**Kick-off memo: bare quadcopter frame, 680 mm class**

Our dealers' customers build their own camera and survey quadcopters. They want a good bare frame and choose motors, propellers, electronics and battery themselves. We will make 250 frames a year.

What it must do:

- Opposite motor axes 680 mm apart. It flies 15 inch propellers, with at least 80 mm between neighbouring tips.
- Take motors with M3 holes on 16, 19, 25 or 30 mm circles, each pulling up to 15 N. Motor faces level within 1 degree.
- House one speed controller per motor, up to 50 x 25 x 12 mm, with air over it.
- Take circuit boards on 30.5 and 45 mm M3 squares, an autopilot, and an antenna mast with M3 holes on a 20 to 32 mm circle.
- Carry 1.3 kg, mostly battery. Packs are up to 60 x 60 mm in section.
- Leave 150 mm free above the ground for a camera.
- Survive a 3 g landing at 3.2 kg all up: level, on one end of the landing gear, or drifting, with half as much force sideways as upward.
- Weigh no more than 1.0 kg bare.
- Travel without propellers in a space of 600 x 600 x 350 mm.
- Live outdoors on damp grass and grit. Flying in rain is not asked for.
- Let the owner open the hub for wiring without disturbing the motors, and change a motor mount, with ordinary hand tools.

We have a small machine shop with lathes, mills, a router, saws, printers and an assembly bench. Regular suppliers cover sheet metal, castings, mouldings, composites, rubber and foam, surface treatment and fasteners.

---

**What the brief turns into**

Nothing on the frame is driven, so the work is in stiffness, alignment and landing loads.

- Thrust: 15 N up at each motor, 340 mm from the centre.
- Landing: 3.2 kg x 9.81 x 3 / 2 = 47 N on each side of the gear. Drifting adds 23.5 N sideways.
- Payload: 1.3 kg x 9.81 x 3 = 38 N at touchdown.

**An X of four tubes**

Motors on a square stand 340 x √2 = 481 mm apart. With 381 mm propellers that leaves 100 mm between tips.

| Choice | Taken | Rejected, and why |
|---|---|---|
| Arm root | Fixed; 543 mm over the pods already fits the 600 mm space | Folding: 0.1 mm of latch play over a 29.5 mm base becomes 0.9 mm at the motor |
| Arm section | 25 x 1 mm round tube, 5,440 mm⁴ | Flat 40 x 3 mm arm: 90 mm⁴, sixty times less stiff in bending |
| Speed controllers | Under each motor, in the propeller's wash | In the hub: it lies outside the propellers' discs, so no wash would cool them |
| Landing gear | Two legs, each with a long skid | Four legs: half the load at each root, but two more legs, sockets and foot fittings |

**Holding an arm so the hub can still be opened**

The hub is two plates, 162 mm square, 32 mm apart, with ears on the diagonals. Each tube is held at 78.5 and 108 mm from the centre by a half saddle and a cap. Full thrust lifts the outer cap with 15 x 261.5 / 29.5 = 133 N. Two M3 screws at 0.5 N m give about 0.5 / (0.2 x 0.003) = 830 N each, so the tube stays clamped.

These screws come from below and end in the tapped caps. The top plate has sixteen screws of its own, entering the same threads from above. It lifts off while every arm stays clamped.

A 2.5 mm dowel through each half saddle enters the bottom plate and the tube's lower wall. It sets the tube's reach and roll. With a 2.6 mm hole the roll play is 0.05 / 12 = 0.24 degrees either way. Bending at the outer dowel hole is 15 x 232 = 3,480 N mm, about 9 MPa on the net tube section.

**Pods that are both mount and housing**

Each pod has a 2.5 mm motor deck over a cavity 15 mm deep, with 31 mm between the cover's screw bosses. A 50 x 25 x 12 mm controller fits. Both flanks and the cover are vented.

The tube enters a slit collar 20 mm deep. Two M2.5 screws pinch it, and a spring pin keeps the pod level if the pinch relaxes. The pin is horizontal, so its holes sit on the tube's neutral axis under thrust.

**Battery below, sky above**

A 60 mm pack cannot go between plates 32 mm apart, and on top it would take the autopilot's and mast's place. It hangs on a tray 85 mm under the hub, lying fore and aft between posts 69 mm apart.

**Legs and skids**

The legs splay 18 degrees, which puts the skids on a 294 mm track. A drifting landing brings 47 x 82.5 + 23.5 x 267 = 10,150 N mm to the root of the leg whose foot is pushed outward; on the other leg the two forces oppose each other. I count only the 44 mm strip of bottom plate over the socket, less its two screw holes: 6 x 10,150 / (37.6 x 3²) = 180 MPa. A 2 mm plate would see more than twice that, so the bottom plate is 3 mm and the top one 1.5 mm.

Landing on the outer end of one sleeve bends the 16 x 1 mm skid at the tee's face: 47 x 144.5 / 166 = 41 MPa.

**Pieces, materials and processes**

At 250 frames a year nothing justifies a mould or die. Flat parts are routed, tubes sawn (arms and legs also drilled in jigs), and fittings machined from bar or billet. Phenolic laminate here stands for plate and roll-wrapped tube of carbon twill in epoxy. Routing leaves a radius in every inside corner, so the side walls' tabs need reliefs at their roots.

| Piece | Count | Material | Process |
|---|---|---|---|
| Top plate, bottom plate, battery tray | 1 each | phenolic laminate | routed |
| Side wall, pod cover | 4 each | phenolic laminate | routed |
| Arm tube; leg tube, skid tube | 4; 2 each | phenolic laminate, roll-wrapped | sawn; arms and legs drilled |
| Half saddle, saddle cap | 8 each | aluminium 6061-T6 | milled from flat bar, drilled |
| Motor pod; leg socket | 4; 2 | aluminium 6061-T6 | milled, bored, slit |
| Tray post | 4 | aluminium 6061-T6 | turned |
| Skid tee | 2 | aluminium 6061-T6 | turned, then milled and slit |
| Foam sleeve | 4 | foam | cut from tube, grooved |

The aluminium is black anodised against damp. Screws, dowels and spring pins are bought to ISO standards, all of them stainless.

**The leads' way**

Motor leads drop through a window in the pod's deck. The controller's supply and signal leads pass a 12 mm hole behind the tube, then run inside it to the hub, with 10 mm of room above or below the pin. The battery lead comes up through a 20 mm hole in the bottom plate. The laminate's carbon conducts, so boards need insulating spacers. Vibration can chafe a motor, battery or supply lead through on a bare edge, the pin or a dowel's tip. A shorted pack burns, and a shorted motor brings the quadcopter down, so the frame comes with a bag of polyolefin heat-shrink sleeves, 9 mm across as bought, which shrink to a 3 mm bore with a 0.75 mm wall. Twelve of 30 mm are for the motor leads at the windows. The supply and signal leads take twelve of 40 mm at the pods and twelve of 60 mm at the tubes' inner ends, and the battery lead takes two more of 60 mm. The owner marks each lead in place, draws it back and shrinks the sleeve on.

A 3.5 mm lead is 5 mm thick in its sleeve. Three side by side take 15 mm of the 20 x 8 mm window, and three in a bundle need 10.8 mm of the 12 mm hole. Two 5.5 mm battery leads take 14 mm of their 20 mm hole. Inside the pod a controller of full size leaves only 3 mm above it, too little for a sleeved lead, so the room for leads and plugs round it has to be tried.

**Assembly and service**

1. Screw the leg sockets and tray posts to the bottom plate.
2. Press a dowel into each half saddle, set the saddles in the bottom plate, lay in each tube and draw down its caps.
3. Bond the side walls to the bottom plate. The top plate, screwed on dry, holds them upright during the cure.
4. Fit the pods, then the tray.
5. Bond tees, legs and skids together, stretch on the sleeves, and pin and pinch the legs into their sockets.

To change a pod, free its leads, slacken two screws and punch out one pin.

**Check against the brief**

- Wheelbase 680 mm, tips 80 mm apart: met, 680 and 100 mm.
- Motor patterns: met; the deck's slots take circles from 16 to 32 mm.
- Level within 1 degree: to be tested. The dowel fit allows 0.24 degrees of roll per arm; the jigs' accuracy and the saddles' heights add to it.
- Speed controllers: size met if the buyer uses button-head motor screws, as 3 mm cap heads would touch the largest one; cooling to be tested, and so is the room for leads and plugs round the largest one.
- Boards and mast: met; the bottom plate has both M3 squares, and the mast's slots take 19 to 33 mm circles. The autopilot sits on the top plate, which has no screw pattern for it, so the owner tapes it down.
- Thrust of 15 N: met in bending, with 9 MPa in the tube and 15 x 49.5 / 120 = 6 MPa in the pod's half-cut collar; the clamps hold 1,660 N against 133 N. The saddles never close, so those 1,660 N squeeze the tube's 1 mm wall: crushing has to be worked out before release.
- 1.3 kg payload: the tray sees about 21 MPa at 3 g; to be proof loaded. A 60 x 60 mm pack fits, strapped round the tray's sides. The tray's slots run straps lengthwise, which suits short packs.
- 150 mm below: met, 179 mm under the tray's screw heads.
- Landings: to be tested. The bottom plate sees 180 MPa at the leg sockets, more than plain phenolic laminate bears, so it depends on the carbon twill. The tee's shells are only 0.9 mm thick. A steep landing on a skid's bare tip, 195 mm out, is harsher than the sleeve-end case above: 51 MPa in the skid, and 47 x 195 = 9,170 N mm fore and aft at the leg's root, still to be worked out for the bottom plate. Foam is the only cushioning.
- Mass of 1.0 kg: about 973 g, estimated from sizes and densities; to be weighed. Carbon laminate at 1.55 g/cm³ makes 470 g, aluminium 389 g, steel 76 g, foam 22 g and the lead sleeves 16 g. The 27 g left must also cover the epoxy.
- Travel space: met bare, 543 x 543 x 306 mm. Motors may stand 54 mm above their decks; a mast over 46 mm has to come off.
- Damp grass and grit: to be tested. The hub and pods are open. Damp carbon corrodes aluminium wherever the anodising is scratched, so a way to seal or insulate those joints must be settled first. Damp grass would rust blackened steel screws, so every screw is stainless.
- Service: met, with hex keys and a pin punch.

The pod covers have no slots for a second motor underneath. That use is unproven, and a motor or propeller torn loose could injure someone. The covers' vents fit none of the four motor circles. The controller's cooling has to be tested with these covers on.

**Open points**

- Room in a pod for sleeved leads and plugs round the largest controller: holds up release. The model that follows has no leads or controllers, so it has to be tried with real ones.
- Crushing of the arm tubes' 1 mm wall under 1,660 N at each clamp: holds up release until it is worked out.
- Sealing or insulating the joints between carbon and aluminium: holds up release until a way is settled.
- Fore and aft bending of the bottom plate at the leg's root, 9,170 N mm: still to be worked out.

design.py (build123d, millimetres) builds the pieces and their assembly, and ends with product, the parts list, where each made piece names the folder of its shop programs. Its other words: bodies: what moves as one, the first standing still; joins: how the copies of a body hold; joints: a tree, each at 0 in the pose drawn; order: each copy with the way it comes from, and how far; show: about six seconds of the product at work; carries: the load of its use; yearly: how many are made in a year; spec: the ratings, loads, sizes and flows of such a product; tools: tool points with their payload.

FILE: design.py
"""Carbon X quadcopter frame, 680 mm wheelbase, fixed arms. It is sold bare: motors, propellers and electronics are the buyer's."""
import math

from build123d import *


# Materials
CARBON = "phenolic laminate"
ALLOY = "aluminium 6061-T6"

# Screws: thread, clearance hole and tap drill
M3, M3_CLEAR, M3_CORE = 3, 3.2, 2.5
M25, M25_CLEAR, M25_CORE = 2.5, 2.8, 2.05
M25_PITCH = 0.45
LEAD_IN, THREAD_LEAD_IN = 0.4, 0.2

# Pins: ISO 8752 spring pins cross the tubes in pods, sockets and tees; ISO 2338 dowels stand in the half saddles
PIN_D, PIN_LENGTH, PIN_WALL, PIN_SLIT = 2.5, 28, 0.5, 0.3
PIN_FROM_END = 9  # of the tube, which stands on its shoulder
DOWEL_D, DOWEL_LENGTH, DOWEL_PRESS, DOWEL_CLEAR = 2.5, 8, 0.02, 2.6

# Tubes
WHEELBASE = 680
ARM_ANGLES = (45, 135, 225, 315)
TUBE_D, TUBE_WALL = 25, 1
ARM_LENGTH = 225
LEG_LENGTH, LEG_SPLAY = 245, 18
SKID_D, SKID_LENGTH = 16, 390
TUBE_BORE = TUBE_D + 0.1  # pinch collars slip over stock 25 mm tube at its upper limit
SLIT = 1.5  # along each collar and half way round its root, which frees two jaws

# Hub
HUB_SIDE, HUB_GAP = 162, 32
SHEET, BOTTOM_SHEET = 1.5, 3
EAR_REACH, EAR_WIDTH, EAR_RADIUS, ROOT_RADIUS = 115, 38, 1, 2
CLAMP_STATIONS, CLAMP_PITCH = (78.5, 108), 30
SADDLE_WIDTH, SADDLE_THICK, SADDLE_GAP = 36, 6, 0.6
SADDLE_HEIGHT = (HUB_GAP - SADDLE_GAP) / 2
STRAP_SLOT, STRAP_Y = (44, 5), 61
WIRE_HOLE_D, WIRE_HOLE_PITCH = 9, 97
DECK_HOLE_PITCH = (71, 100)
PETALS, PETAL_RADII, PETAL_START, PETAL_SPAN, PETAL_CORNER = 6, (12, 27), 31, 28, 1
MAST_X, MAST_SLOT_RADII = 60, (9.5, 16.5)
BOARD_PATTERNS, LEAD_HOLE_D = (30.5, 45), 20  # M3 squares of distribution boards and autopilots, and the battery lead's way
TIE_SLOT, TIE_PITCH, TIE_Y = (7, 3), 20, 74.5

# Side walls
WALL_AT, WALL_LENGTH = 76, 96
WALL_SHORT, TAB_PLAY = 0.2, 0.3  # each wall is bonded to the bottom plate; its upper tabs stay dry, so that the top plate lifts off
WALL_SLOTS, WALL_SLOT, WALL_SLOT_PITCH = 5, (17, 3), 18.5
TAB_WIDTH, TAB_PITCH = 9, 66
TAB_RELIEF_D = 1.6
TAB_SLOT = (TAB_WIDTH + SHEET - TAB_PLAY, SHEET + TAB_PLAY)

# Motor pod: origin on the motor's axis at the height of the tube's, x outward
POD_WIDTH, POD_DEPTH, POD_WALL, POD_DECK, POD_BEVEL = 58, 19, 2, 2.5, 0.5
POD_NOSE_R, POD_FLANK_R, POD_CHEEK_R, POD_WAIST_R = 31.5, 40, 20, 35
NECK_WIDTH, NECK_X = 29, -48
COLLAR_D, COLLAR_X, COLLAR_ROOT_X, COLLAR_COVE_R = 28, -63, -41, 4
COLLAR_BLEND_R = 3.2  # cutter radius where the collar meets neck and lug
POD_SHOULDER_X, POD_WIRE_D = -43, 12
CAVITY_X, CAVITY_CORNER_R, BOSS_R = -38, 3.2, 3.5
POD_LUG_WIDTH, POD_LUG_Z, LUG_CORNER_R = 10, -20.5, 1.5
KEEL_Z = -14.5  # flat under the collar, behind the lug
COLLAR_SCREW_X, COLLAR_SCREW_Z = (-59.5, -53), -17.5
POD_PIN_X = POD_SHOULDER_X - PIN_FROM_END
MOTOR_HOLE_D, MOTOR_SLOT_RADII = 10, (8, 16)  # M3 motor patterns of 16, 19, 25 and 30 mm
COOLING_HOLE_D, COOLING_HOLE_AT = 9.5, 18
WINDOW, WINDOW_X, WINDOW_R = (8, 20), -32, 3.5
COVER_PITCH, COVER_SINK_D, COVER_SINK_DEPTH = 38, 4, 10
VENTS, VENT, VENT_PITCH, VENT_FLOOR_Y = 8, (11, 2.5), 4, 20
COVER_PLAY = 0.2
COVER_VENT_RADII, COVER_VENT_WIDTH, COVER_VENT_SPAN = (16, 23), 4, 50
POD_TOP = POD_DEPTH / 2
POD_RIM = SHEET - POD_TOP

# Arm tube: origin at its inner end
ARM_START = WHEELBASE / 2 + POD_SHOULDER_X - ARM_LENGTH
ARM_DOWELS = [station - ARM_START for station in CLAMP_STATIONS]

# Battery tray
TRAY, TRAY_SCALLOP, TRAY_FLARE, TRAY_CORNER_R = (85, 94), (78, 2.5), 15, 2
POST_PITCH, POST_LENGTH = (75, 84), 85
POST_D, POST_WAIST_D, POST_END, POST_TAPER = 6, 4.5, 8, 2
POST_THREAD, POST_DRILLED = 7.5, 9
TRAY_SLOTS, TRAY_SLOT_WIDTH = ((47, 66), (26, 23)), 3  # length and pitch of each pair
TRAY_HOLE_PITCH = (45, 23)

# Leg socket: origin where the leg's axis meets the bottom plate, z up the leg, x outboard
LEG_X, SOCKET_SCREW_R = 64.5, 17.5
SOCKET_D, SOCKET_LENGTH, SOCKET_HEAD, SOCKET_SHOULDER, SOCKET_WAY_D = 29, 30, 10, 6, 21
SOCKET_EAR_WIDTH, SOCKET_EAR_REACH, SOCKET_EAR_SHIFT, SOCKET_EAR_R = 12, 22, -1.5, 3
SOCKET_TAIL_WIDTH, SOCKET_TAIL_REACH, SOCKET_BLEND_R = 10, 24, 5.2
SOCKET_LUG_REACH, PINCH_AT, PINCH_CLEAR = 22, (-18.5, -21), 3.4
SOCKET_THREAD, SOCKET_DRILLED = 7.5, 9.5
SOCKET_PIN_Z = -SOCKET_SHOULDER - PIN_FROM_END
SOCKET_SCREWS = ((0, SOCKET_SCREW_R), (0, -SOCKET_SCREW_R), (-SOCKET_SCREW_R, 0))

# Skid tee: origin on the skid's axis, z up the leg
TEE_D, TEE_TOP, TEE_FOOT, TEE_FOOT_R, TEE_COVE_Z, TEE_COVE_R = 27, 35, 19, 8, 2, 6
TEE_FLOOR = 16
TEE_PLAY = 0.2  # room for epoxy round stock 25 and 16 mm tube, each within 0.1 of its size
TEE_PIN_Z = TEE_FLOOR + PIN_FROM_END  # the pin's chamfers stand out of the thin shells
TEE_BORE, SKID_BORE = TUBE_D + TEE_PLAY, SKID_D + TEE_PLAY
TEE_SLIT, TEE_SCREW_Z, TEE_SEAT_X, TEE_SEAT_D = 2, 11.5, -11.5, 6

# Foam sleeves
SLEEVE_D, SLEEVE_LENGTH, SLEEVE_FROM = 26, 104, 54
SLEEVE_BORE = 15  # stretched over the skid
GROOVES, GROOVE_PITCH, GROOVE_WIDTH, GROOVE_DEPTH = 4, 24, 2.5, 1.2

# Heights above the floor
LEG_SPAN = SOCKET_SHOULDER + LEG_LENGTH + TEE_FLOOR
HUB_Z = SLEEVE_D / 2 + LEG_SPAN * math.cos(math.radians(LEG_SPLAY))
ARM_Z = HUB_Z + BOTTOM_SHEET + HUB_GAP / 2
TOP_Z = ARM_Z + HUB_GAP / 2
TRAY_Z = HUB_Z - POST_LENGTH - SHEET

FROM_BASE = (Align.CENTER, Align.CENTER, Align.MIN)
FROM_TOP = (Align.CENTER, Align.CENTER, Align.MAX)
FROM_CORNER = (Align.MAX, Align.CENTER, Align.MAX)


def inside_corners(face):
    """The sharp re-entrant corners of a face's outline."""
    ring = [Vector(math.cos(a), math.sin(a)) * 0.05 for a in (k * math.tau / 36 + 0.01 for k in range(36))]
    return [v for v in face.outer_wire().vertices() if sum(face.is_inside(Vector(v) + step) for step in ring) > 19]


def motor_cross(hole_d, radii):
    """A centre hole with four radial M3 slots on the diagonals."""
    with BuildSketch() as cross:
        Circle(hole_d / 2)
        with PolarLocations(sum(radii) / 2, 4, start_angle=45):
            SlotCenterToCenter(radii[1] - radii[0], M3_CLEAR)
    return cross.sketch


def hub_blank():
    """The outline and the openings that both hub plates share."""
    with BuildSketch() as blank:
        Rectangle(HUB_SIDE, HUB_SIDE)
        for angle in ARM_ANGLES[:2]:
            RectangleRounded(2 * EAR_REACH, EAR_WIDTH, EAR_RADIUS, rotation=angle)
        fillet(inside_corners(blank.face()), ROOT_RADIUS)
        for station in CLAMP_STATIONS:
            with PolarLocations(station, 4, start_angle=ARM_ANGLES[0]), GridLocations(0, CLAMP_PITCH, 1, 2):
                Circle(M3_CLEAR / 2, mode=Mode.SUBTRACT)
        with PolarLocations(WALL_AT, 4), GridLocations(0, TAB_PITCH, 1, 2):
            SlotOverall(*TAB_SLOT, rotation=90, mode=Mode.SUBTRACT)
        with GridLocations(0, 2 * STRAP_Y, 1, 2):
            SlotOverall(*STRAP_SLOT, mode=Mode.SUBTRACT)
        with PolarLocations(LEG_X, 2), Locations(*SOCKET_SCREWS):
            Circle(M3_CLEAR / 2, mode=Mode.SUBTRACT)
    return blank.sketch


def petal():
    with BuildSketch() as opening:
        with BuildLine():
            inner = CenterArc((0, 0), PETAL_RADII[0], PETAL_START, PETAL_SPAN)
            outer = CenterArc((0, 0), PETAL_RADII[1], PETAL_START, PETAL_SPAN)
            Line(inner @ 0, outer @ 0)
            Line(inner @ 1, outer @ 1)
        make_face()
        fillet(opening.vertices(), PETAL_CORNER)
    return opening.sketch


def make_top_plate():
    with BuildPart() as plate:
        with BuildSketch():
            add(hub_blank())
            with PolarLocations(0, PETALS):
                add(petal(), mode=Mode.SUBTRACT)
            with GridLocations(WIRE_HOLE_PITCH, WIRE_HOLE_PITCH, 2, 2):
                Circle(WIRE_HOLE_D / 2, mode=Mode.SUBTRACT)
            with GridLocations(*DECK_HOLE_PITCH, 2, 2):
                Circle(M3_CLEAR / 2, mode=Mode.SUBTRACT)
            with Locations((MAST_X, 0)):  # foot of the antenna mast
                add(motor_cross(WIRE_HOLE_D, MAST_SLOT_RADII), mode=Mode.SUBTRACT)
        extrude(amount=SHEET)
    return plate.part


def make_bottom_plate():
    with BuildPart() as plate:
        with BuildSketch():
            add(hub_blank())
            Circle(LEAD_HOLE_D / 2, mode=Mode.SUBTRACT)
            for pitch in (POST_PITCH, *((side, side) for side in BOARD_PATTERNS)):
                with GridLocations(*pitch, 2, 2):
                    Circle(M3_CLEAR / 2, mode=Mode.SUBTRACT)
            for station in CLAMP_STATIONS:
                with PolarLocations(station, 4, start_angle=ARM_ANGLES[0]):
                    Circle(DOWEL_CLEAR / 2, mode=Mode.SUBTRACT)
            with GridLocations(TIE_PITCH, 2 * TIE_Y, 2, 2):
                SlotOverall(*TIE_SLOT, rotation=90, mode=Mode.SUBTRACT)
        extrude(amount=BOTTOM_SHEET)
    return plate.part


def make_side_wall():
    height = HUB_GAP - WALL_SHORT
    with BuildPart() as wall:
        with BuildSketch() as plan:
            with Locations((0, -height / 2 - BOTTOM_SHEET)), GridLocations(TAB_PITCH, 0, 2, 1):  # tabs, flush with both plates
                Rectangle(TAB_WIDTH, BOTTOM_SHEET + HUB_GAP + SHEET, align=(Align.CENTER, Align.MIN))
            chamfer(plan.vertices(), LEAD_IN)
            Rectangle(WALL_LENGTH, height)
            with GridLocations(TAB_PITCH, 0, 2, 1), GridLocations(TAB_WIDTH + TAB_RELIEF_D, height, 2, 2):  # cutter reliefs at the tabs' roots
                Circle(TAB_RELIEF_D / 2, mode=Mode.SUBTRACT)
            with GridLocations(WALL_SLOT_PITCH, 0, WALL_SLOTS, 1):
                SlotOverall(*WALL_SLOT, rotation=90, mode=Mode.SUBTRACT)
            with Locations((0, -height / 2)), GridLocations(TIE_PITCH, 0, 2, 1):  # notches for cable ties
                Circle(TIE_SLOT[1] / 2, mode=Mode.SUBTRACT)
        extrude(amount=SHEET)
    return wall.part


def saddle_outline():
    """Half a clamp about the tube's axis; the bore is that of 25 mm tube."""
    with BuildSketch() as outline:
        with Locations((0, HUB_GAP / 2)):
            Rectangle(SADDLE_WIDTH, SADDLE_HEIGHT, align=(Align.CENTER, Align.MAX))
        Circle(TUBE_D / 2, mode=Mode.SUBTRACT)
        chamfer(outline.vertices().group_by(Axis.Y)[0], LEAD_IN)
    return outline.sketch


SADDLE_BACK = Plane((0, HUB_GAP / 2, 0), x_dir=(1, 0, 0), z_dir=(0, 1, 0))
SADDLE_SPLIT = Plane((0, SADDLE_GAP / 2, 0), x_dir=(1, 0, 0), z_dir=(0, -1, 0))


def make_half_saddle():
    """The lower half of a root clamp. Its dowel reaches down into the bottom plate and up through the tube's wall."""
    seat = DOWEL_D - DOWEL_PRESS
    with BuildPart() as saddle:
        extrude(saddle_outline(), amount=SADDLE_THICK / 2, both=True)
        with Locations(SADDLE_BACK):
            CounterSinkHole(seat / 2, DOWEL_D / 2 + THREAD_LEAD_IN, SADDLE_HEIGHT, 90)
            with GridLocations(CLAMP_PITCH, 0, 2, 1):
                CounterSinkHole(M3_CLEAR / 2, M3_CLEAR / 2 + LEAD_IN, HUB_GAP / 2, 90)
    return saddle.part


def make_saddle_cap():
    """The upper half, tapped through: the clamp screws draw it down from below, and the top plate is screwed on to it."""
    with BuildPart() as cap:
        extrude(saddle_outline(), amount=SADDLE_THICK / 2, both=True)
        with Locations(SADDLE_BACK, SADDLE_SPLIT), GridLocations(CLAMP_PITCH, 0, 2, 1):
            CounterSinkHole(M3 / 2, M3 / 2 + THREAD_LEAD_IN, SADDLE_HEIGHT, 90)
    return cap.part


def tube(diameter, length):
    with BuildPart() as piece:
        with BuildSketch():
            Circle(diameter / 2)
            Circle(diameter / 2 - TUBE_WALL, mode=Mode.SUBTRACT)
        extrude(amount=length)
    return piece.part


def make_arm_tube():
    with BuildPart() as arm:
        add(tube(TUBE_D, ARM_LENGTH))
        # The saddles' dowels, in the lower wall only, and the pod's pin square to them
        with Locations(*(Plane((TUBE_D / 2, 0, z), z_dir=(1, 0, 0)) for z in ARM_DOWELS)):
            Hole(DOWEL_CLEAR / 2, 2 * TUBE_WALL)
        with Locations(Plane((0, 0, ARM_LENGTH - PIN_FROM_END), z_dir=(0, 1, 0))):
            Hole(PIN_D / 2)
    return arm.part


def make_leg_tube():
    with BuildPart() as leg:
        add(tube(TUBE_D, LEG_LENGTH))
        # The tee's pin and the socket's, square to each other, set the skid fore and aft
        with Locations(Plane((0, 0, PIN_FROM_END), z_dir=(1, 0, 0)), Plane((0, 0, LEG_LENGTH - PIN_FROM_END), z_dir=(0, 1, 0))):
            Hole(PIN_D / 2)
    return leg.part


def make_skid_tube():
    return tube(SKID_D, SKID_LENGTH)


def pod_outline(start_x, inset=0):
    """The pod's pear-shaped plan from start_x outward: a round nose, two flatter flanks and a waisted neck."""
    with BuildSketch() as plan:
        Circle(POD_NOSE_R - inset)
        Rectangle(-NECK_X, POD_WIDTH + 2, align=(Align.MAX, Align.CENTER))
        for side in (1, -1):
            with Locations((0, side * (POD_WIDTH / 2 - POD_FLANK_R))):
                Circle(POD_FLANK_R - inset, mode=Mode.INTERSECT)
        fillet([v for v in plan.vertices() if v.X > 1 and abs(v.Y) > 1], POD_CHEEK_R - inset)
        Rectangle(-COLLAR_X, NECK_WIDTH - 2 * inset, align=(Align.MAX, Align.CENTER))
        fillet(inside_corners(plan.face()), POD_WAIST_R + inset)
        with Locations((start_x, 0)):
            Rectangle(2 * POD_WIDTH, 2 * POD_WIDTH, align=(Align.MIN, Align.CENTER), mode=Mode.INTERSECT)
    return plan.sketch


def pod_cavity():
    """Room for a speed controller, round the four bosses of the cover's screws."""
    with BuildSketch() as cavity:
        add(pod_outline(CAVITY_X, POD_WALL))
        with PolarLocations(COVER_PITCH / math.sqrt(2) - BOSS_R, 4, start_angle=45):
            SlotOverall(6 * BOSS_R, 2 * BOSS_R, align=(Align.MIN, Align.CENTER), mode=Mode.SUBTRACT)
        offset(amount=-CAVITY_CORNER_R)
        offset(amount=CAVITY_CORNER_R)
    return cavity.sketch


def pod_deck_openings():
    with BuildSketch() as openings:
        add(motor_cross(MOTOR_HOLE_D, MOTOR_SLOT_RADII))
        with PolarLocations(COOLING_HOLE_AT, 3, start_angle=-90, angular_range=270):
            Circle(COOLING_HOLE_D / 2)
        with Locations((WINDOW_X, 0)):
            RectangleRounded(*WINDOW, WINDOW_R)
    return openings.sketch


def collar_section(neck_width=0):
    """The collar and its pinch lug across the tube, alone or blended into the neck."""
    with BuildSketch() as section:
        Circle(COLLAR_D / 2)
        RectangleRounded(POD_LUG_WIDTH, -POD_LUG_Z, LUG_CORNER_R, align=(Align.CENTER, Align.MAX))
        fillet(inside_corners(section.face()), COLLAR_BLEND_R)
        if neck_width:
            Rectangle(neck_width, POD_DEPTH)
            fillet(inside_corners(section.face()), COLLAR_BLEND_R)
    return section.sketch


def make_motor_pod():
    with BuildPart() as pod:
        # Body and collar
        extrude(pod_outline(NECK_X), amount=POD_TOP, both=True)
        chamfer(pod.edges().group_by(Axis.Z)[-1].sort_by(Axis.X)[1:], POD_BEVEL)
        with BuildSketch(Plane.YZ.offset(NECK_X)):
            add(collar_section(NECK_WIDTH))
            with Locations((0, KEEL_Z)):
                Rectangle(NECK_WIDTH, POD_DEPTH, align=(Align.CENTER, Align.MAX), mode=Mode.SUBTRACT)
            Rectangle(POD_WIDTH, POD_DEPTH, mode=Mode.SUBTRACT)
        extrude(amount=COLLAR_ROOT_X - NECK_X)
        with BuildSketch(Plane.YZ.offset(COLLAR_X)):
            add(collar_section())
        extrude(amount=NECK_X - COLLAR_X)
        # Cove from the deck up to the collar
        with BuildSketch(Plane.XZ):
            with Locations((COLLAR_ROOT_X, POD_TOP)):
                Rectangle(COLLAR_COVE_R, COLLAR_COVE_R, align=Align.MIN)
            with Locations((COLLAR_ROOT_X + COLLAR_COVE_R, POD_TOP + COLLAR_COVE_R)):
                Circle(COLLAR_COVE_R, mode=Mode.SUBTRACT)
        cove = extrude(amount=NECK_WIDTH / 2, both=True, mode=Mode.PRIVATE)
        with BuildSketch(Plane.YZ.offset(COLLAR_ROOT_X)):
            add(collar_section(NECK_WIDTH))
        add(cove & extrude(amount=COLLAR_COVE_R, mode=Mode.PRIVATE))
        # Seat of the cover, cavity and deck
        with Locations((COLLAR_ROOT_X, 0, POD_RIM)):
            Box(2 * POD_WIDTH, 2 * POD_WIDTH, SHEET, align=(Align.MIN, Align.CENTER, Align.MAX), mode=Mode.SUBTRACT)
        with BuildSketch(Plane.XY.offset(POD_TOP - POD_DECK)):
            add(pod_cavity())
        extrude(amount=-POD_DEPTH, mode=Mode.SUBTRACT)
        extrude(pod_deck_openings(), amount=POD_TOP, dir=(0, 0, 1), mode=Mode.SUBTRACT)
        with Locations((0, 0, POD_TOP)), GridLocations(COVER_PITCH, COVER_PITCH, 2, 2):
            CounterBoreHole(M25 / 2, COVER_SINK_D / 2, COVER_SINK_DEPTH)
        # Vents in both flanks
        for side in (1, -1):
            with BuildSketch(Plane.XZ.offset(side * VENT_FLOOR_Y)):
                with GridLocations(VENT_PITCH, 0, VENTS, 1):
                    SlotOverall(*VENT, rotation=90)
            extrude(amount=side * POD_WIDTH / 2, mode=Mode.SUBTRACT)
        # Bore for 25 mm tube, and the wires' way through its shoulder
        with Locations(Plane((COLLAR_X, 0, 0), x_dir=(0, 1, 0), z_dir=(-1, 0, 0))):
            CounterSinkHole(TUBE_BORE / 2, TUBE_BORE / 2 + LEAD_IN, POD_SHOULDER_X - COLLAR_X, 90)
            Hole(POD_WIRE_D / 2, CAVITY_X - COLLAR_X + 1)
        # Slit, relief cut, pinch screws and cross pin
        with Locations((NECK_X, 0, 0)):
            Box(NECK_X - COLLAR_X, SLIT, COLLAR_D, align=FROM_CORNER, mode=Mode.SUBTRACT)
            Box(SLIT, POD_WIDTH, COLLAR_D, align=FROM_CORNER, mode=Mode.SUBTRACT)
        with Locations(*(Plane((x, POD_LUG_WIDTH / 2, COLLAR_SCREW_Z), z_dir=(0, 1, 0)) for x in COLLAR_SCREW_X)):
            CounterBoreHole(M25 / 2, M25_CLEAR / 2, POD_LUG_WIDTH / 2, POD_LUG_WIDTH + 1)
        with Locations(Plane((POD_PIN_X, 0, 0), z_dir=(0, 1, 0))):
            Hole(PIN_D / 2)
    return pod.part


def make_pod_cover():
    with BuildPart() as cover:
        with BuildSketch():
            add(pod_outline(COLLAR_ROOT_X + COVER_PLAY))
            for radius in COVER_VENT_RADII:
                with BuildLine(mode=Mode.PRIVATE):
                    arc = CenterArc((0, 0), radius, -COVER_VENT_SPAN / 2, COVER_VENT_SPAN)
                with PolarLocations(0, 4):
                    SlotArc(arc, COVER_VENT_WIDTH, mode=Mode.SUBTRACT)
            with GridLocations(COVER_PITCH, COVER_PITCH, 2, 2):
                Circle(M25_CLEAR / 2, mode=Mode.SUBTRACT)
        extrude(amount=SHEET)
    return cover.part


def make_battery_tray():
    with BuildPart() as tray:
        with BuildSketch() as plan:
            Rectangle(*TRAY)
            for side in (1, -1):  # the sides are drawn in between the posts
                with Locations((side * TRAY[0] / 2, 0)):
                    Trapezoid(TRAY_SCALLOP[0], TRAY_SCALLOP[1], TRAY_FLARE, rotation=90 * side, align=(Align.CENTER, Align.MIN), mode=Mode.SUBTRACT)
            fillet(plan.vertices(), TRAY_CORNER_R)
            for length, pitch in TRAY_SLOTS:  # for battery straps
                with GridLocations(0, pitch, 1, 2):
                    SlotOverall(length, TRAY_SLOT_WIDTH, mode=Mode.SUBTRACT)
            for pitch in (POST_PITCH, TRAY_HOLE_PITCH, TRAY_HOLE_PITCH[::-1]):
                with GridLocations(*pitch, 2, 2):
                    Circle(M3_CLEAR / 2, mode=Mode.SUBTRACT)
            Circle(M3_CLEAR / 2, mode=Mode.SUBTRACT)
        extrude(amount=SHEET)
    return tray.part


def tapped_hole(thread, drilled):
    """A blind M3 hole down from z = 0, with the tap drill's point."""
    point = M3_CORE / 2 / math.tan(math.radians(59))
    with BuildPart() as hole:
        with BuildSketch(Plane.XZ):
            Polygon((0, 0), (0, -drilled - point), (M3_CORE / 2, -drilled), (M3_CORE / 2, -thread), (M3 / 2, -thread), (M3 / 2, 0), align=None)
        revolve(axis=Axis.Z)
    return hole.part


def make_tray_post():
    end, waist = POST_D / 2, POST_WAIST_D / 2
    hole = tapped_hole(POST_THREAD, POST_DRILLED)
    with BuildPart() as post:
        with BuildSketch(Plane.XZ):
            Polygon((0, 0), (end, 0), (end, POST_END), (waist, POST_END + POST_TAPER), (waist, POST_LENGTH - POST_END - POST_TAPER),
                    (end, POST_LENGTH - POST_END), (end, POST_LENGTH), (0, POST_LENGTH), align=None)
        revolve(axis=Axis.Z)
        with Locations(Pos(0, 0, POST_LENGTH), Rot(180, 0, 0)):
            add(hole, mode=Mode.SUBTRACT)
    return post.part


def socket_head_outline():
    with BuildSketch() as head:
        Circle(SOCKET_D / 2)
        with Locations((SOCKET_EAR_SHIFT, 0)):
            RectangleRounded(SOCKET_EAR_WIDTH, 2 * SOCKET_EAR_REACH, SOCKET_EAR_R)
        RectangleRounded(SOCKET_TAIL_REACH, SOCKET_TAIL_WIDTH, LUG_CORNER_R, align=(Align.MAX, Align.CENTER))
        fillet(inside_corners(head.face()), SOCKET_BLEND_R)
    return head.sketch


def socket_barrel_outline():
    with BuildSketch() as barrel:
        Circle(SOCKET_D / 2)
        RectangleRounded(SOCKET_LUG_REACH, SOCKET_TAIL_WIDTH, LUG_CORNER_R, align=(Align.MAX, Align.CENTER))
        fillet(inside_corners(barrel.face()), COLLAR_BLEND_R)
    return barrel.sketch


def make_leg_socket():
    seat = Plane(Rot(0, LEG_SPLAY, 0))
    hole = tapped_hole(SOCKET_THREAD, SOCKET_DRILLED)
    with BuildPart() as socket:
        with BuildSketch(Plane.XY.offset(-SOCKET_HEAD)):
            add(socket_head_outline())
        extrude(amount=2 * SOCKET_HEAD)
        with BuildSketch(Plane.XY.offset(-SOCKET_HEAD)):
            add(socket_barrel_outline())
        extrude(amount=SOCKET_HEAD - SOCKET_LENGTH)
        split(bisect_by=seat, keep=Keep.BOTTOM)
        # Bore for 25 mm tube
        with Locations(Pos(0, 0, -SOCKET_LENGTH) * Rot(180, 0, 0)):
            CounterSinkHole(TUBE_BORE / 2, TUBE_BORE / 2 + LEAD_IN, SOCKET_LENGTH - SOCKET_SHOULDER, 90)
            Hole(SOCKET_WAY_D / 2)
        # Screws from the bottom plate: through the side ears, blind in the tail
        with Locations(seat):
            with Locations(*SOCKET_SCREWS[:2]):
                Hole(M3 / 2, SOCKET_HEAD + 2)
            with Locations(SOCKET_SCREWS[2]):
                add(hole, mode=Mode.SUBTRACT)
        # Slit, relief cut, pinch screw and cross pin
        with Locations((0, 0, -SOCKET_HEAD)):
            Box(SOCKET_D, SLIT, SOCKET_LENGTH, align=FROM_CORNER, mode=Mode.SUBTRACT)
            Box(SOCKET_D, 2 * SOCKET_D, SLIT, align=FROM_CORNER, mode=Mode.SUBTRACT)
        with Locations(Plane((PINCH_AT[0], SOCKET_TAIL_WIDTH / 2, PINCH_AT[1]), z_dir=(0, 1, 0))):
            CounterBoreHole(M3 / 2, PINCH_CLEAR / 2, SOCKET_TAIL_WIDTH / 2, SOCKET_TAIL_WIDTH + 1)
        with Locations(Plane((0, 0, SOCKET_PIN_Z), z_dir=(0, 1, 0))):
            Hole(PIN_D / 2)
    return socket.part


def make_skid_tee():
    with BuildPart() as tee:
        with Locations((0, 0, -TEE_FOOT / 2)):
            Cylinder(TEE_D / 2, TEE_TOP + TEE_FOOT / 2, align=FROM_BASE)
        # A rounded foot that sweeps out to the leg's socket
        with BuildSketch(Plane.XZ):
            RectangleRounded(TEE_FOOT, TEE_FOOT, TEE_FOOT_R)
            Rectangle(TEE_FOOT, TEE_COVE_Z, align=(Align.CENTER, Align.MIN))
            with Locations((0, TEE_COVE_Z)):
                Rectangle(TEE_FOOT + 2 * TEE_COVE_R, TEE_TOP, align=(Align.CENTER, Align.MIN))
                with GridLocations(TEE_FOOT + 2 * TEE_COVE_R, 0, 2, 1):
                    Circle(TEE_COVE_R, mode=Mode.SUBTRACT)
        extrude(amount=TEE_D, both=True, mode=Mode.INTERSECT)
        # Bores for 25 mm and 16 mm tube
        with Locations((0, 0, TEE_TOP)):
            CounterSinkHole(TEE_BORE / 2, TEE_BORE / 2 + LEAD_IN, TEE_TOP - TEE_FLOOR, 90)
        with Locations(Plane.XZ):
            Hole(SKID_BORE / 2)
        # Both tubes are bonded in, which ties the two shells together. The screw holds the slit while the epoxy cures, and then keeps peel off the bond
        Box(TEE_SLIT, 2 * TEE_D, TEE_TOP, align=FROM_BASE, mode=Mode.SUBTRACT)
        with Locations(Plane((TEE_SEAT_X, 0, TEE_SCREW_Z), z_dir=(-1, 0, 0))):
            Cylinder(TEE_SEAT_D / 2, TEE_D, align=FROM_BASE, mode=Mode.SUBTRACT)
            CounterBoreHole(M3 / 2, M3_CLEAR / 2, -TEE_SEAT_X)
        with Locations(Plane((0, 0, TEE_PIN_Z), z_dir=(1, 0, 0))):
            Hole(PIN_D / 2)
    return tee.part


def make_foam_sleeve():
    with BuildPart() as sleeve:
        with BuildSketch(Plane.XZ):
            with Locations((SLEEVE_BORE / 2, 0)):
                Rectangle((SLEEVE_D - SLEEVE_BORE) / 2, SLEEVE_LENGTH, align=Align.MIN)
            with Locations((SLEEVE_D / 2, SLEEVE_LENGTH / 2)), GridLocations(0, GROOVE_PITCH, 1, GROOVES):
                Rectangle(2 * GROOVE_DEPTH, GROOVE_WIDTH, mode=Mode.SUBTRACT)
        revolve(axis=Axis.Z)
    return sleeve.part


def cap_screw(d, length, head_d, key):
    """ISO 4762."""
    with BuildPart() as screw:
        Cylinder(head_d / 2, d, align=FROM_BASE)
        chamfer(screw.edges().sort_by(Axis.Z)[-1], d / 10)
        Cylinder(d / 2, length, align=FROM_TOP)
        chamfer(screw.edges().sort_by(Axis.Z)[0], d / 8)
        with BuildSketch(Plane.XY.offset(d)):
            RegularPolygon(key / 2, 6, major_radius=False)
        extrude(amount=-0.55 * d, mode=Mode.SUBTRACT)
    return screw.part


def button_screw(d, length, head_d, head_height, key):
    """ISO 7380."""
    with BuildPart() as screw:
        with BuildSketch(Plane.XZ):
            with BuildLine():
                dome = RadiusArc((head_d / 2, head_height / 6), (0.65 * key, head_height), -0.6 * head_d)
                Polyline(dome @ 1, (0, head_height), (0, -length), (d / 2, -length), (d / 2, 0), (head_d / 2, 0), dome @ 0)
            make_face()
        revolve(axis=Axis.Z)
        chamfer(screw.edges().sort_by(Axis.Z)[0], d / 8)
        with BuildSketch(Plane.XY.offset(head_height)):
            RegularPolygon(key / 2, 6, major_radius=False)
        extrude(amount=-0.6 * head_height, mode=Mode.SUBTRACT)
    return screw.part


def make_clamp_screw():
    return cap_screw(M3, 25, 5.5, 2.5)


def make_deck_screw():
    return cap_screw(M3, 8, 5.5, 2.5)


def make_tee_screw():
    return cap_screw(M3, 20, 5.5, 2.5)


def make_pinch_screw():
    return cap_screw(M3, 10, 5.5, 2.5)


def make_collar_screw():
    return button_screw(M25, 10, 4.7, 1.4, 1.5)


def make_plate_screw():
    return button_screw(M3, 8, 5.7, 1.65, 2)


def make_cover_screw():
    return button_screw(M25, 6, 4.7, 1.4, 1.5)


def make_dowel():
    """ISO 2338."""
    with BuildPart() as dowel:
        Cylinder(DOWEL_D / 2, DOWEL_LENGTH, align=FROM_BASE)
        chamfer(dowel.edges().filter_by(GeomType.CIRCLE), DOWEL_D / 10)
    return dowel.part


def make_spring_pin():
    """ISO 8752, as fitted: it is 2.8 across when free."""
    with BuildPart() as pin:
        Cylinder(PIN_D / 2, PIN_LENGTH)
        chamfer(pin.edges().filter_by(GeomType.CIRCLE), PIN_WALL / 2)
        Hole(PIN_D / 2 - PIN_WALL)
        Box(PIN_D, PIN_SLIT, PIN_LENGTH, align=(Align.MIN, Align.CENTER, Align.CENTER), mode=Mode.SUBTRACT)
    return pin.part

# Where the pieces stand
FLIP = Rot(180, 0, 0)
ALONG_X, TOWARD_Y = Rot(0, 90, 0), Rot(-90, 0, 0)
ARMS = [Pos(0, 0, ARM_Z) * Rot(0, 0, angle) for angle in ARM_ANGLES]
PODS = [arm * Pos(WHEELBASE / 2, 0, 0) for arm in ARMS]
STATIONS = [arm * Pos(station, 0, 0) for arm in ARMS for station in CLAMP_STATIONS]
CLAMP_BOLTS = [station * Pos(0, side * CLAMP_PITCH / 2, 0) for station in STATIONS for side in (1, -1)]
SEATS = [Rot(0, 0, angle) * Pos(LEG_X, 0, HUB_Z) for angle in (0, 180)]
LEGS = [seat * Rot(0, -LEG_SPLAY, 0) for seat in SEATS]
TEES = [leg * Pos(0, 0, -LEG_SPAN) * Rot(0, 0, angle) for leg, angle in zip(LEGS, (0, 180))]
POSTS = [Pos(sx * POST_PITCH[0] / 2, sy * POST_PITCH[1] / 2, HUB_Z) for sx in (1, -1) for sy in (1, -1)]
COVER_BOLTS = [Pos(sx * COVER_PITCH / 2, sy * COVER_PITCH / 2, -POD_TOP) for sx in (1, -1) for sy in (1, -1)]

if __name__ == "__main__":
    side_wall, arm_tube = make_side_wall(), make_arm_tube()
    half_saddle, saddle_cap = make_half_saddle(), make_saddle_cap()
    motor_pod, pod_cover, tray_post = make_motor_pod(), make_pod_cover(), make_tray_post()
    leg_socket, leg_tube, skid_tee = make_leg_socket(), make_leg_tube(), make_skid_tee()
    skid_tube, foam_sleeve = make_skid_tube(), make_foam_sleeve()
    clamp_screw, deck_screw, plate_screw = make_clamp_screw(), make_deck_screw(), make_plate_screw()
    collar_screw, cover_screw = make_collar_screw(), make_cover_screw()
    pinch_screw, tee_screw = make_pinch_screw(), make_tee_screw()
    dowel, spring_pin = make_dowel(), make_spring_pin()

    assembly = Compound(children=[
        Pos(0, 0, HUB_Z) * make_bottom_plate(),  # Bottom plate-1
        Pos(0, 0, TOP_Z) * make_top_plate(),  # Top plate-1
        *[Rot(0, 0, angle) * Pos(0, SHEET / 2 - WALL_AT, ARM_Z - WALL_SHORT / 2) * Rot(90, 0, 0) * side_wall for angle in (0, 90, 180, 270)],  # Side wall
        *[station * Rot(0, 0, 90) * Rot(-90, 0, 0) * half_saddle for station in STATIONS],  # Half saddle
        *[station * Pos(0, 0, HUB_Z - ARM_Z) * dowel for station in STATIONS],  # Dowel
        *[arm * Pos(ARM_START, 0, 0) * ALONG_X * arm_tube for arm in ARMS],  # Arm tube
        *[station * Rot(0, 0, 90) * Rot(90, 0, 0) * saddle_cap for station in STATIONS],  # Saddle cap
        *[bolt * Pos(0, 0, HUB_Z - ARM_Z) * FLIP * clamp_screw for bolt in CLAMP_BOLTS],  # Clamp screw
        *[bolt * Pos(0, 0, HUB_GAP / 2 + SHEET) * deck_screw for bolt in CLAMP_BOLTS],  # Deck screw
        *[pod * motor_pod for pod in PODS],  # Motor pod
        *[pod * Pos(POD_PIN_X, 0, 0) * TOWARD_Y * spring_pin for pod in PODS],  # Spring pin
        *[pod * Pos(0, 0, -POD_TOP) * pod_cover for pod in PODS],  # Pod cover
        *[pod * bolt * FLIP * cover_screw for pod in PODS for bolt in COVER_BOLTS],  # Cover screw
        *[pod * Pos(x, POD_LUG_WIDTH / 2, COLLAR_SCREW_Z) * TOWARD_Y * collar_screw for pod in PODS for x in COLLAR_SCREW_X],  # Collar screw
        *[post * Pos(0, 0, -POST_LENGTH) * tray_post for post in POSTS],  # Tray post
        Pos(0, 0, TRAY_Z) * make_battery_tray(),  # Battery tray-1
        *[seat * Pos(x, y, BOTTOM_SHEET) * plate_screw for seat in SEATS for x, y in SOCKET_SCREWS],  # Plate screw
        *[post * Pos(0, 0, BOTTOM_SHEET) * plate_screw for post in POSTS],  # Plate screw
        *[post * Pos(0, 0, TRAY_Z - HUB_Z) * FLIP * plate_screw for post in POSTS],  # Plate screw
        *[leg * leg_socket for leg in LEGS],  # Leg socket
        *[leg * Pos(PINCH_AT[0], SOCKET_TAIL_WIDTH / 2, PINCH_AT[1]) * TOWARD_Y * pinch_screw for leg in LEGS],  # Pinch screw
        *[tee * Pos(0, 0, TEE_FLOOR) * leg_tube for tee in TEES],  # Leg tube
        *[tee * skid_tee for tee in TEES],  # Skid tee
        *[tee * Pos(TEE_SEAT_X, 0, TEE_SCREW_Z) * Rot(0, -90, 0) * tee_screw for tee in TEES],  # Tee screw
        *[tee * Pos(0, 0, TEE_PIN_Z) * ALONG_X * spring_pin for tee in TEES],  # Spring pin
        *[leg * Pos(0, 0, SOCKET_PIN_Z) * TOWARD_Y * spring_pin for leg in LEGS],  # Spring pin
        *[tee * Pos(0, -SKID_LENGTH / 2, 0) * TOWARD_Y * skid_tube for tee in TEES],  # Skid tube
        *[tee * Rot(turn, 0, 0) * Pos(0, 0, SLEEVE_FROM) * foam_sleeve for tee in TEES for turn in (-90, 90)],  # Foam sleeve
    ])


def copies(name, first, last=None):
    return [f"{name}-{k}" for k in range(first, (last or first) + 1)]


def way(place, x, y, z):
    """A direction of that place, in the product's frame."""
    return [round(v, 6) for v in (place * Pos(x, y, z)).position - place.position]


def put(names, direction, travel):
    return {"put": names, "from": list(direction), "travel": travel}


def root_steps(k):
    stations = (2 * k - 1, 2 * k)
    return [
        *[step for n in stations for step in (
            {"group": f"saddle {n}", "steps": [{"put": [f"Half saddle-{n}"]}, put([f"Dowel-{n}"], DOWN, 15)]},
            put([f"@saddle {n}"], UP, 20))],
        put([f"Arm tube-{k}"], UP, 30),
        *[step for n in stations for step in (
            put([f"Saddle cap-{n}"], UP, 30),
            put(copies("Clamp screw", 2 * n - 1, 2 * n), DOWN, 30))]]


def pod_steps(k, pod):
    return [
        {"group": f"pod {k}", "steps": [
            {"put": [f"Motor pod-{k}"]},
            put([f"Pod cover-{k}"], DOWN, 20),
            put(copies("Cover screw", 4 * k - 3, 4 * k), DOWN, 20)]},
        put([f"@pod {k}"], way(pod, 1, 0, 0), 30),
        put([f"Spring pin-{k}"], way(pod, 0, 1, 0), 35),
        put(copies("Collar screw", 2 * k - 1, 2 * k), way(pod, 0, 1, 0), 20)]


def gear_steps(k, leg, tee):
    return [
        {"group": f"gear {k}", "steps": [
            {"put": [f"Skid tee-{k}"]},
            put([f"Skid tube-{k}"], way(tee, 0, 1, 0), SKID_LENGTH / 2 + 20),
            put([f"Leg tube-{k}"], way(tee, 0, 0, 1), 30),
            put([f"Spring pin-{4 + k}"], way(tee, -1, 0, 0), 35),
            put([f"Tee screw-{k}"], way(tee, -1, 0, 0), 30),
            put([f"Foam sleeve-{2 * k - 1}"], way(tee, 0, 1, 0), 150),
            put([f"Foam sleeve-{2 * k}"], way(tee, 0, -1, 0), 150)]},
        put([f"@gear {k}"], way(leg, 0, 0, -1), 35),
        put([f"Spring pin-{6 + k}"], way(leg, 0, 1, 0), 35),
        put([f"Pinch screw-{k}"], way(leg, 0, 1, 0), 20)]


def pod_locks(k):
    """What frees a pod: both collar screws one turn slack, and the pin driven clear of the tube."""
    return {f"collar screw {2 * k - 1}": 360, f"collar screw {2 * k}": 360, f"pin {k}": PIN_LENGTH - 1}


def pod_joints(k, pod):
    across = way(pod, 0, 1, 0)
    return [
        {"name": f"collar {k}", "type": "turn-slide", "range": {"slide": [0, POD_SHOULDER_X - COLLAR_X], "turn": [-180, 180]}, "comes_out": True,
         "on": "frame", "moves": f"pod {k}", "at": list((pod * Pos(POD_SHOULDER_X, 0, 0)).position), "axis": way(pod, 1, 0, 0),
         "after": pod_locks(k), "holds_by": [f"Motor pod-{k}", f"Arm tube-{k}"]},
        {"name": f"pin {k}", "type": "slide", "range": [0, PIN_LENGTH], "comes_out": True, "on": f"pod {k}", "moves": f"pin {k}",
         "at": list((pod * Pos(POD_PIN_X, 0, 0)).position), "axis": across, "holds_by": [f"Spring pin-{k}", f"Motor pod-{k}"]},
        *[{"name": f"collar screw {n}", "type": "screw", "pitch": M25_PITCH, "range": [0, 360 * math.ceil(POD_LUG_WIDTH / M25_PITCH)], "comes_out": True, "on": f"pod {k}", "moves": f"collar screw {n}",
           "at": list((pod * Pos(x, 0, COLLAR_SCREW_Z)).position), "axis": across} for n, x in enumerate(COLLAR_SCREW_X, 2 * k - 1)]]


UP, DOWN = (0, 0, 1), (0, 0, -1)
TWILL = "#343436 plastic"
ANODISED, STAINLESS = "black anodised", "stainless steel"
POD_TURNS, POD_SLIDES = ([f"collar {k}.{move}" for k in range(1, 5)] for move in ("turn", "slide"))
UNLOCKED = {name: value for k in range(1, 5) for name, value in pod_locks(k).items()}

product = {
    "name": "Carbon X quadcopter frame, 680 mm",
    "yearly": 250,
    "pieces": {
        "Top plate": {"folder": "top_plate", "material": CARBON, "finish": TWILL},
        "Bottom plate": {"folder": "bottom_plate", "material": CARBON, "finish": TWILL},
        "Side wall": {"folder": "side_wall", "material": CARBON, "finish": TWILL},
        "Half saddle": {"folder": "half_saddle", "material": ALLOY, "finish": ANODISED},
        "Saddle cap": {"folder": "saddle_cap", "material": ALLOY, "finish": ANODISED},
        "Arm tube": {"folder": "arm_tube", "material": CARBON, "finish": TWILL},
        "Motor pod": {"folder": "motor_pod", "material": ALLOY, "finish": ANODISED},
        "Pod cover": {"folder": "pod_cover", "material": CARBON, "finish": TWILL},
        "Battery tray": {"folder": "battery_tray", "material": CARBON, "finish": TWILL},
        "Tray post": {"folder": "tray_post", "material": ALLOY, "finish": ANODISED},
        "Leg socket": {"folder": "leg_socket", "material": ALLOY, "finish": ANODISED},
        "Leg tube": {"folder": "leg_tube", "material": CARBON, "finish": TWILL},
        "Skid tee": {"folder": "skid_tee", "material": ALLOY, "finish": ANODISED},
        "Skid tube": {"folder": "skid_tube", "material": CARBON, "finish": TWILL},
        "Foam sleeve": {"folder": "foam_sleeve", "material": "foam", "finish": "black foam"},
        "Clamp screw": {"bought": "ISO4762 M3x25", "finish": STAINLESS},
        "Deck screw": {"bought": "ISO4762 M3x8", "finish": STAINLESS},
        "Dowel": {"bought": "ISO2338 2.5x8", "finish": STAINLESS},
        "Spring pin": {"bought": "ISO8752 spring pin 2.5x28", "material": "stainless spring steel 301", "finish": STAINLESS},
        "Collar screw": {"bought": "ISO7380 M2.5x10", "finish": STAINLESS},
        "Cover screw": {"bought": "ISO7380 M2.5x6", "finish": STAINLESS},
        "Plate screw": {"bought": "ISO7380 M3x8", "finish": STAINLESS},
        "Pinch screw": {"bought": "ISO4762 M3x10", "finish": STAINLESS},
        "Tee screw": {"bought": "ISO4762 M3x20", "finish": STAINLESS},
    },
    "bodies": {
        "frame": ["Bottom plate-1"],
        **{f"pod {k}": [f"Motor pod-{k}", f"Pod cover-{k}", *copies("Cover screw", 4 * k - 3, 4 * k)] for k in range(1, 5)},
        **{f"pin {k}": [f"Spring pin-{k}"] for k in range(1, 5)},
        **{f"collar screw {n}": [f"Collar screw-{n}"] for n in range(1, 9)},
    },
    # Each arm tube sits on two dowels, screwed tight between its half saddles and caps. Glue is toughened two-part epoxy, on abraded and degreased faces.
    "joins": [
        *[[f"Dowel-{n}", f"Half saddle-{n}", "press"] for n in range(1, 9)],
        *[[f"Side wall-{k}", "Bottom plate-1", "glue"] for k in range(1, 5)],
        *[[f"Leg socket-{k}", f"Leg tube-{k}", "clamp"] for k in (1, 2)],
        *[[f"Skid tee-{k}", f"{tube_name}-{k}", "glue"] for k in (1, 2) for tube_name in ("Leg tube", "Skid tube")],
        *[[f"Spring pin-{first + k}", f"{fitting}-{k}", "press"] for k in (1, 2) for first, fitting in ((4, "Skid tee"), (6, "Leg socket"))],
        *[[f"Foam sleeve-{k + 1}", f"Skid tube-{k // 2 + 1}", "press"] for k in range(4)],  # the foam is stretched on by hand
    ],
    # Nothing moves in flight: these are the builder's moves. Each pod is pinned level on its tube and pinched tight.
    # Unlocked, it comes off the tube, or turns all round on it, with no stop at 180
    "joints": [joint for k, pod in enumerate(PODS, 1) for joint in pod_joints(k, pod)],
    # Torques in N m: clamp, deck, pinch and plate 0.5, tee 0.3, collar and cover 0.2. Every screw runs free in a tapped hole and takes medium thread locker.
    "order": [
        {"put": ["Bottom plate-1"]},
        put(copies("Leg socket", 1, 2) + copies("Tray post", 1, 4), DOWN, 20),
        put(copies("Plate screw", 1, 10), UP, 20),
        *[step for k in range(1, 5) for step in root_steps(k)],
        put(copies("Side wall", 1, 4), UP, 40),
        put(["Top plate-1"], UP, 20),  # it holds the walls upright while their epoxy cures
        put(copies("Deck screw", 1, 16), UP, 20),
        *[step for k, pod in enumerate(PODS, 1) for step in pod_steps(k, pod)],
        put(["Battery tray-1"], DOWN, 20),
        put(copies("Plate screw", 11, 14), DOWN, 20),
        *[step for k, (leg, tee) in enumerate(zip(LEGS, TEES), 1) for step in gear_steps(k, leg, tee)],
    ],
    "show": [
        {"move": UNLOCKED, "seconds": 1},
        {"move": {**dict.fromkeys(POD_SLIDES, 12), **dict(zip(POD_TURNS, (180, -180, 180, -180)))}, "seconds": 2},
        {"move": dict.fromkeys(POD_SLIDES + POD_TURNS, 0), "seconds": 2},
        {"move": dict.fromkeys(UNLOCKED, 0), "seconds": 1},
    ],
    # No drives, boards or cables ship with the frame. The buyer's leads, in heat-shrink sleeves that come loose with the frame, pass the pod's window and shoulder, the arm tube above or below the pin, and the bottom plate's centre hole.
    # The deck screws alone hold the top plate: it lifts off for wiring, and the arms stay clamped.
    "tools": [{"on": "Battery tray-1", "at": [0, 0, TRAY_Z + SHEET], "payload_kg": 1.3}],
    "carries": [{"on": ["Battery tray-1"], "newtons": 13}],
    "spec": {
        "size": [543, 543, 306],
        "grams": 957,  # the loose lead sleeves add 16
        "mates": [["Motor pod-1", "PCD 25"], ["Bottom plate-1", "holes 30.5"], ["Bottom plate-1", "holes 45"]],
        "loads": [  # full thrust of each motor, and a landing at 3 g with 3.2 kg all up: level, on the end of a sleeve, and drifting sideways with half that force
            *[{"on": f"Motor pod-{k}", "newtons": 15, "way": list(UP), "at": list((pod * Pos(0, 0, POD_TOP)).position)} for k, pod in enumerate(PODS, 1)],
            *[{"on": f"Skid tube-{k}", "newtons": 47, "way": list(UP), "at": list(tee.position)} for k, tee in enumerate(TEES, 1)],
            {"on": "Skid tube-1", "newtons": 47, "way": list(UP), "at": list((TEES[0] * Pos(0, SLEEVE_FROM + SLEEVE_LENGTH, 0)).position)},
            {"on": "Skid tube-2", "newtons": 53, "way": [-1, 0, 2], "at": list(TEES[1].position)},
        ],
    },
}
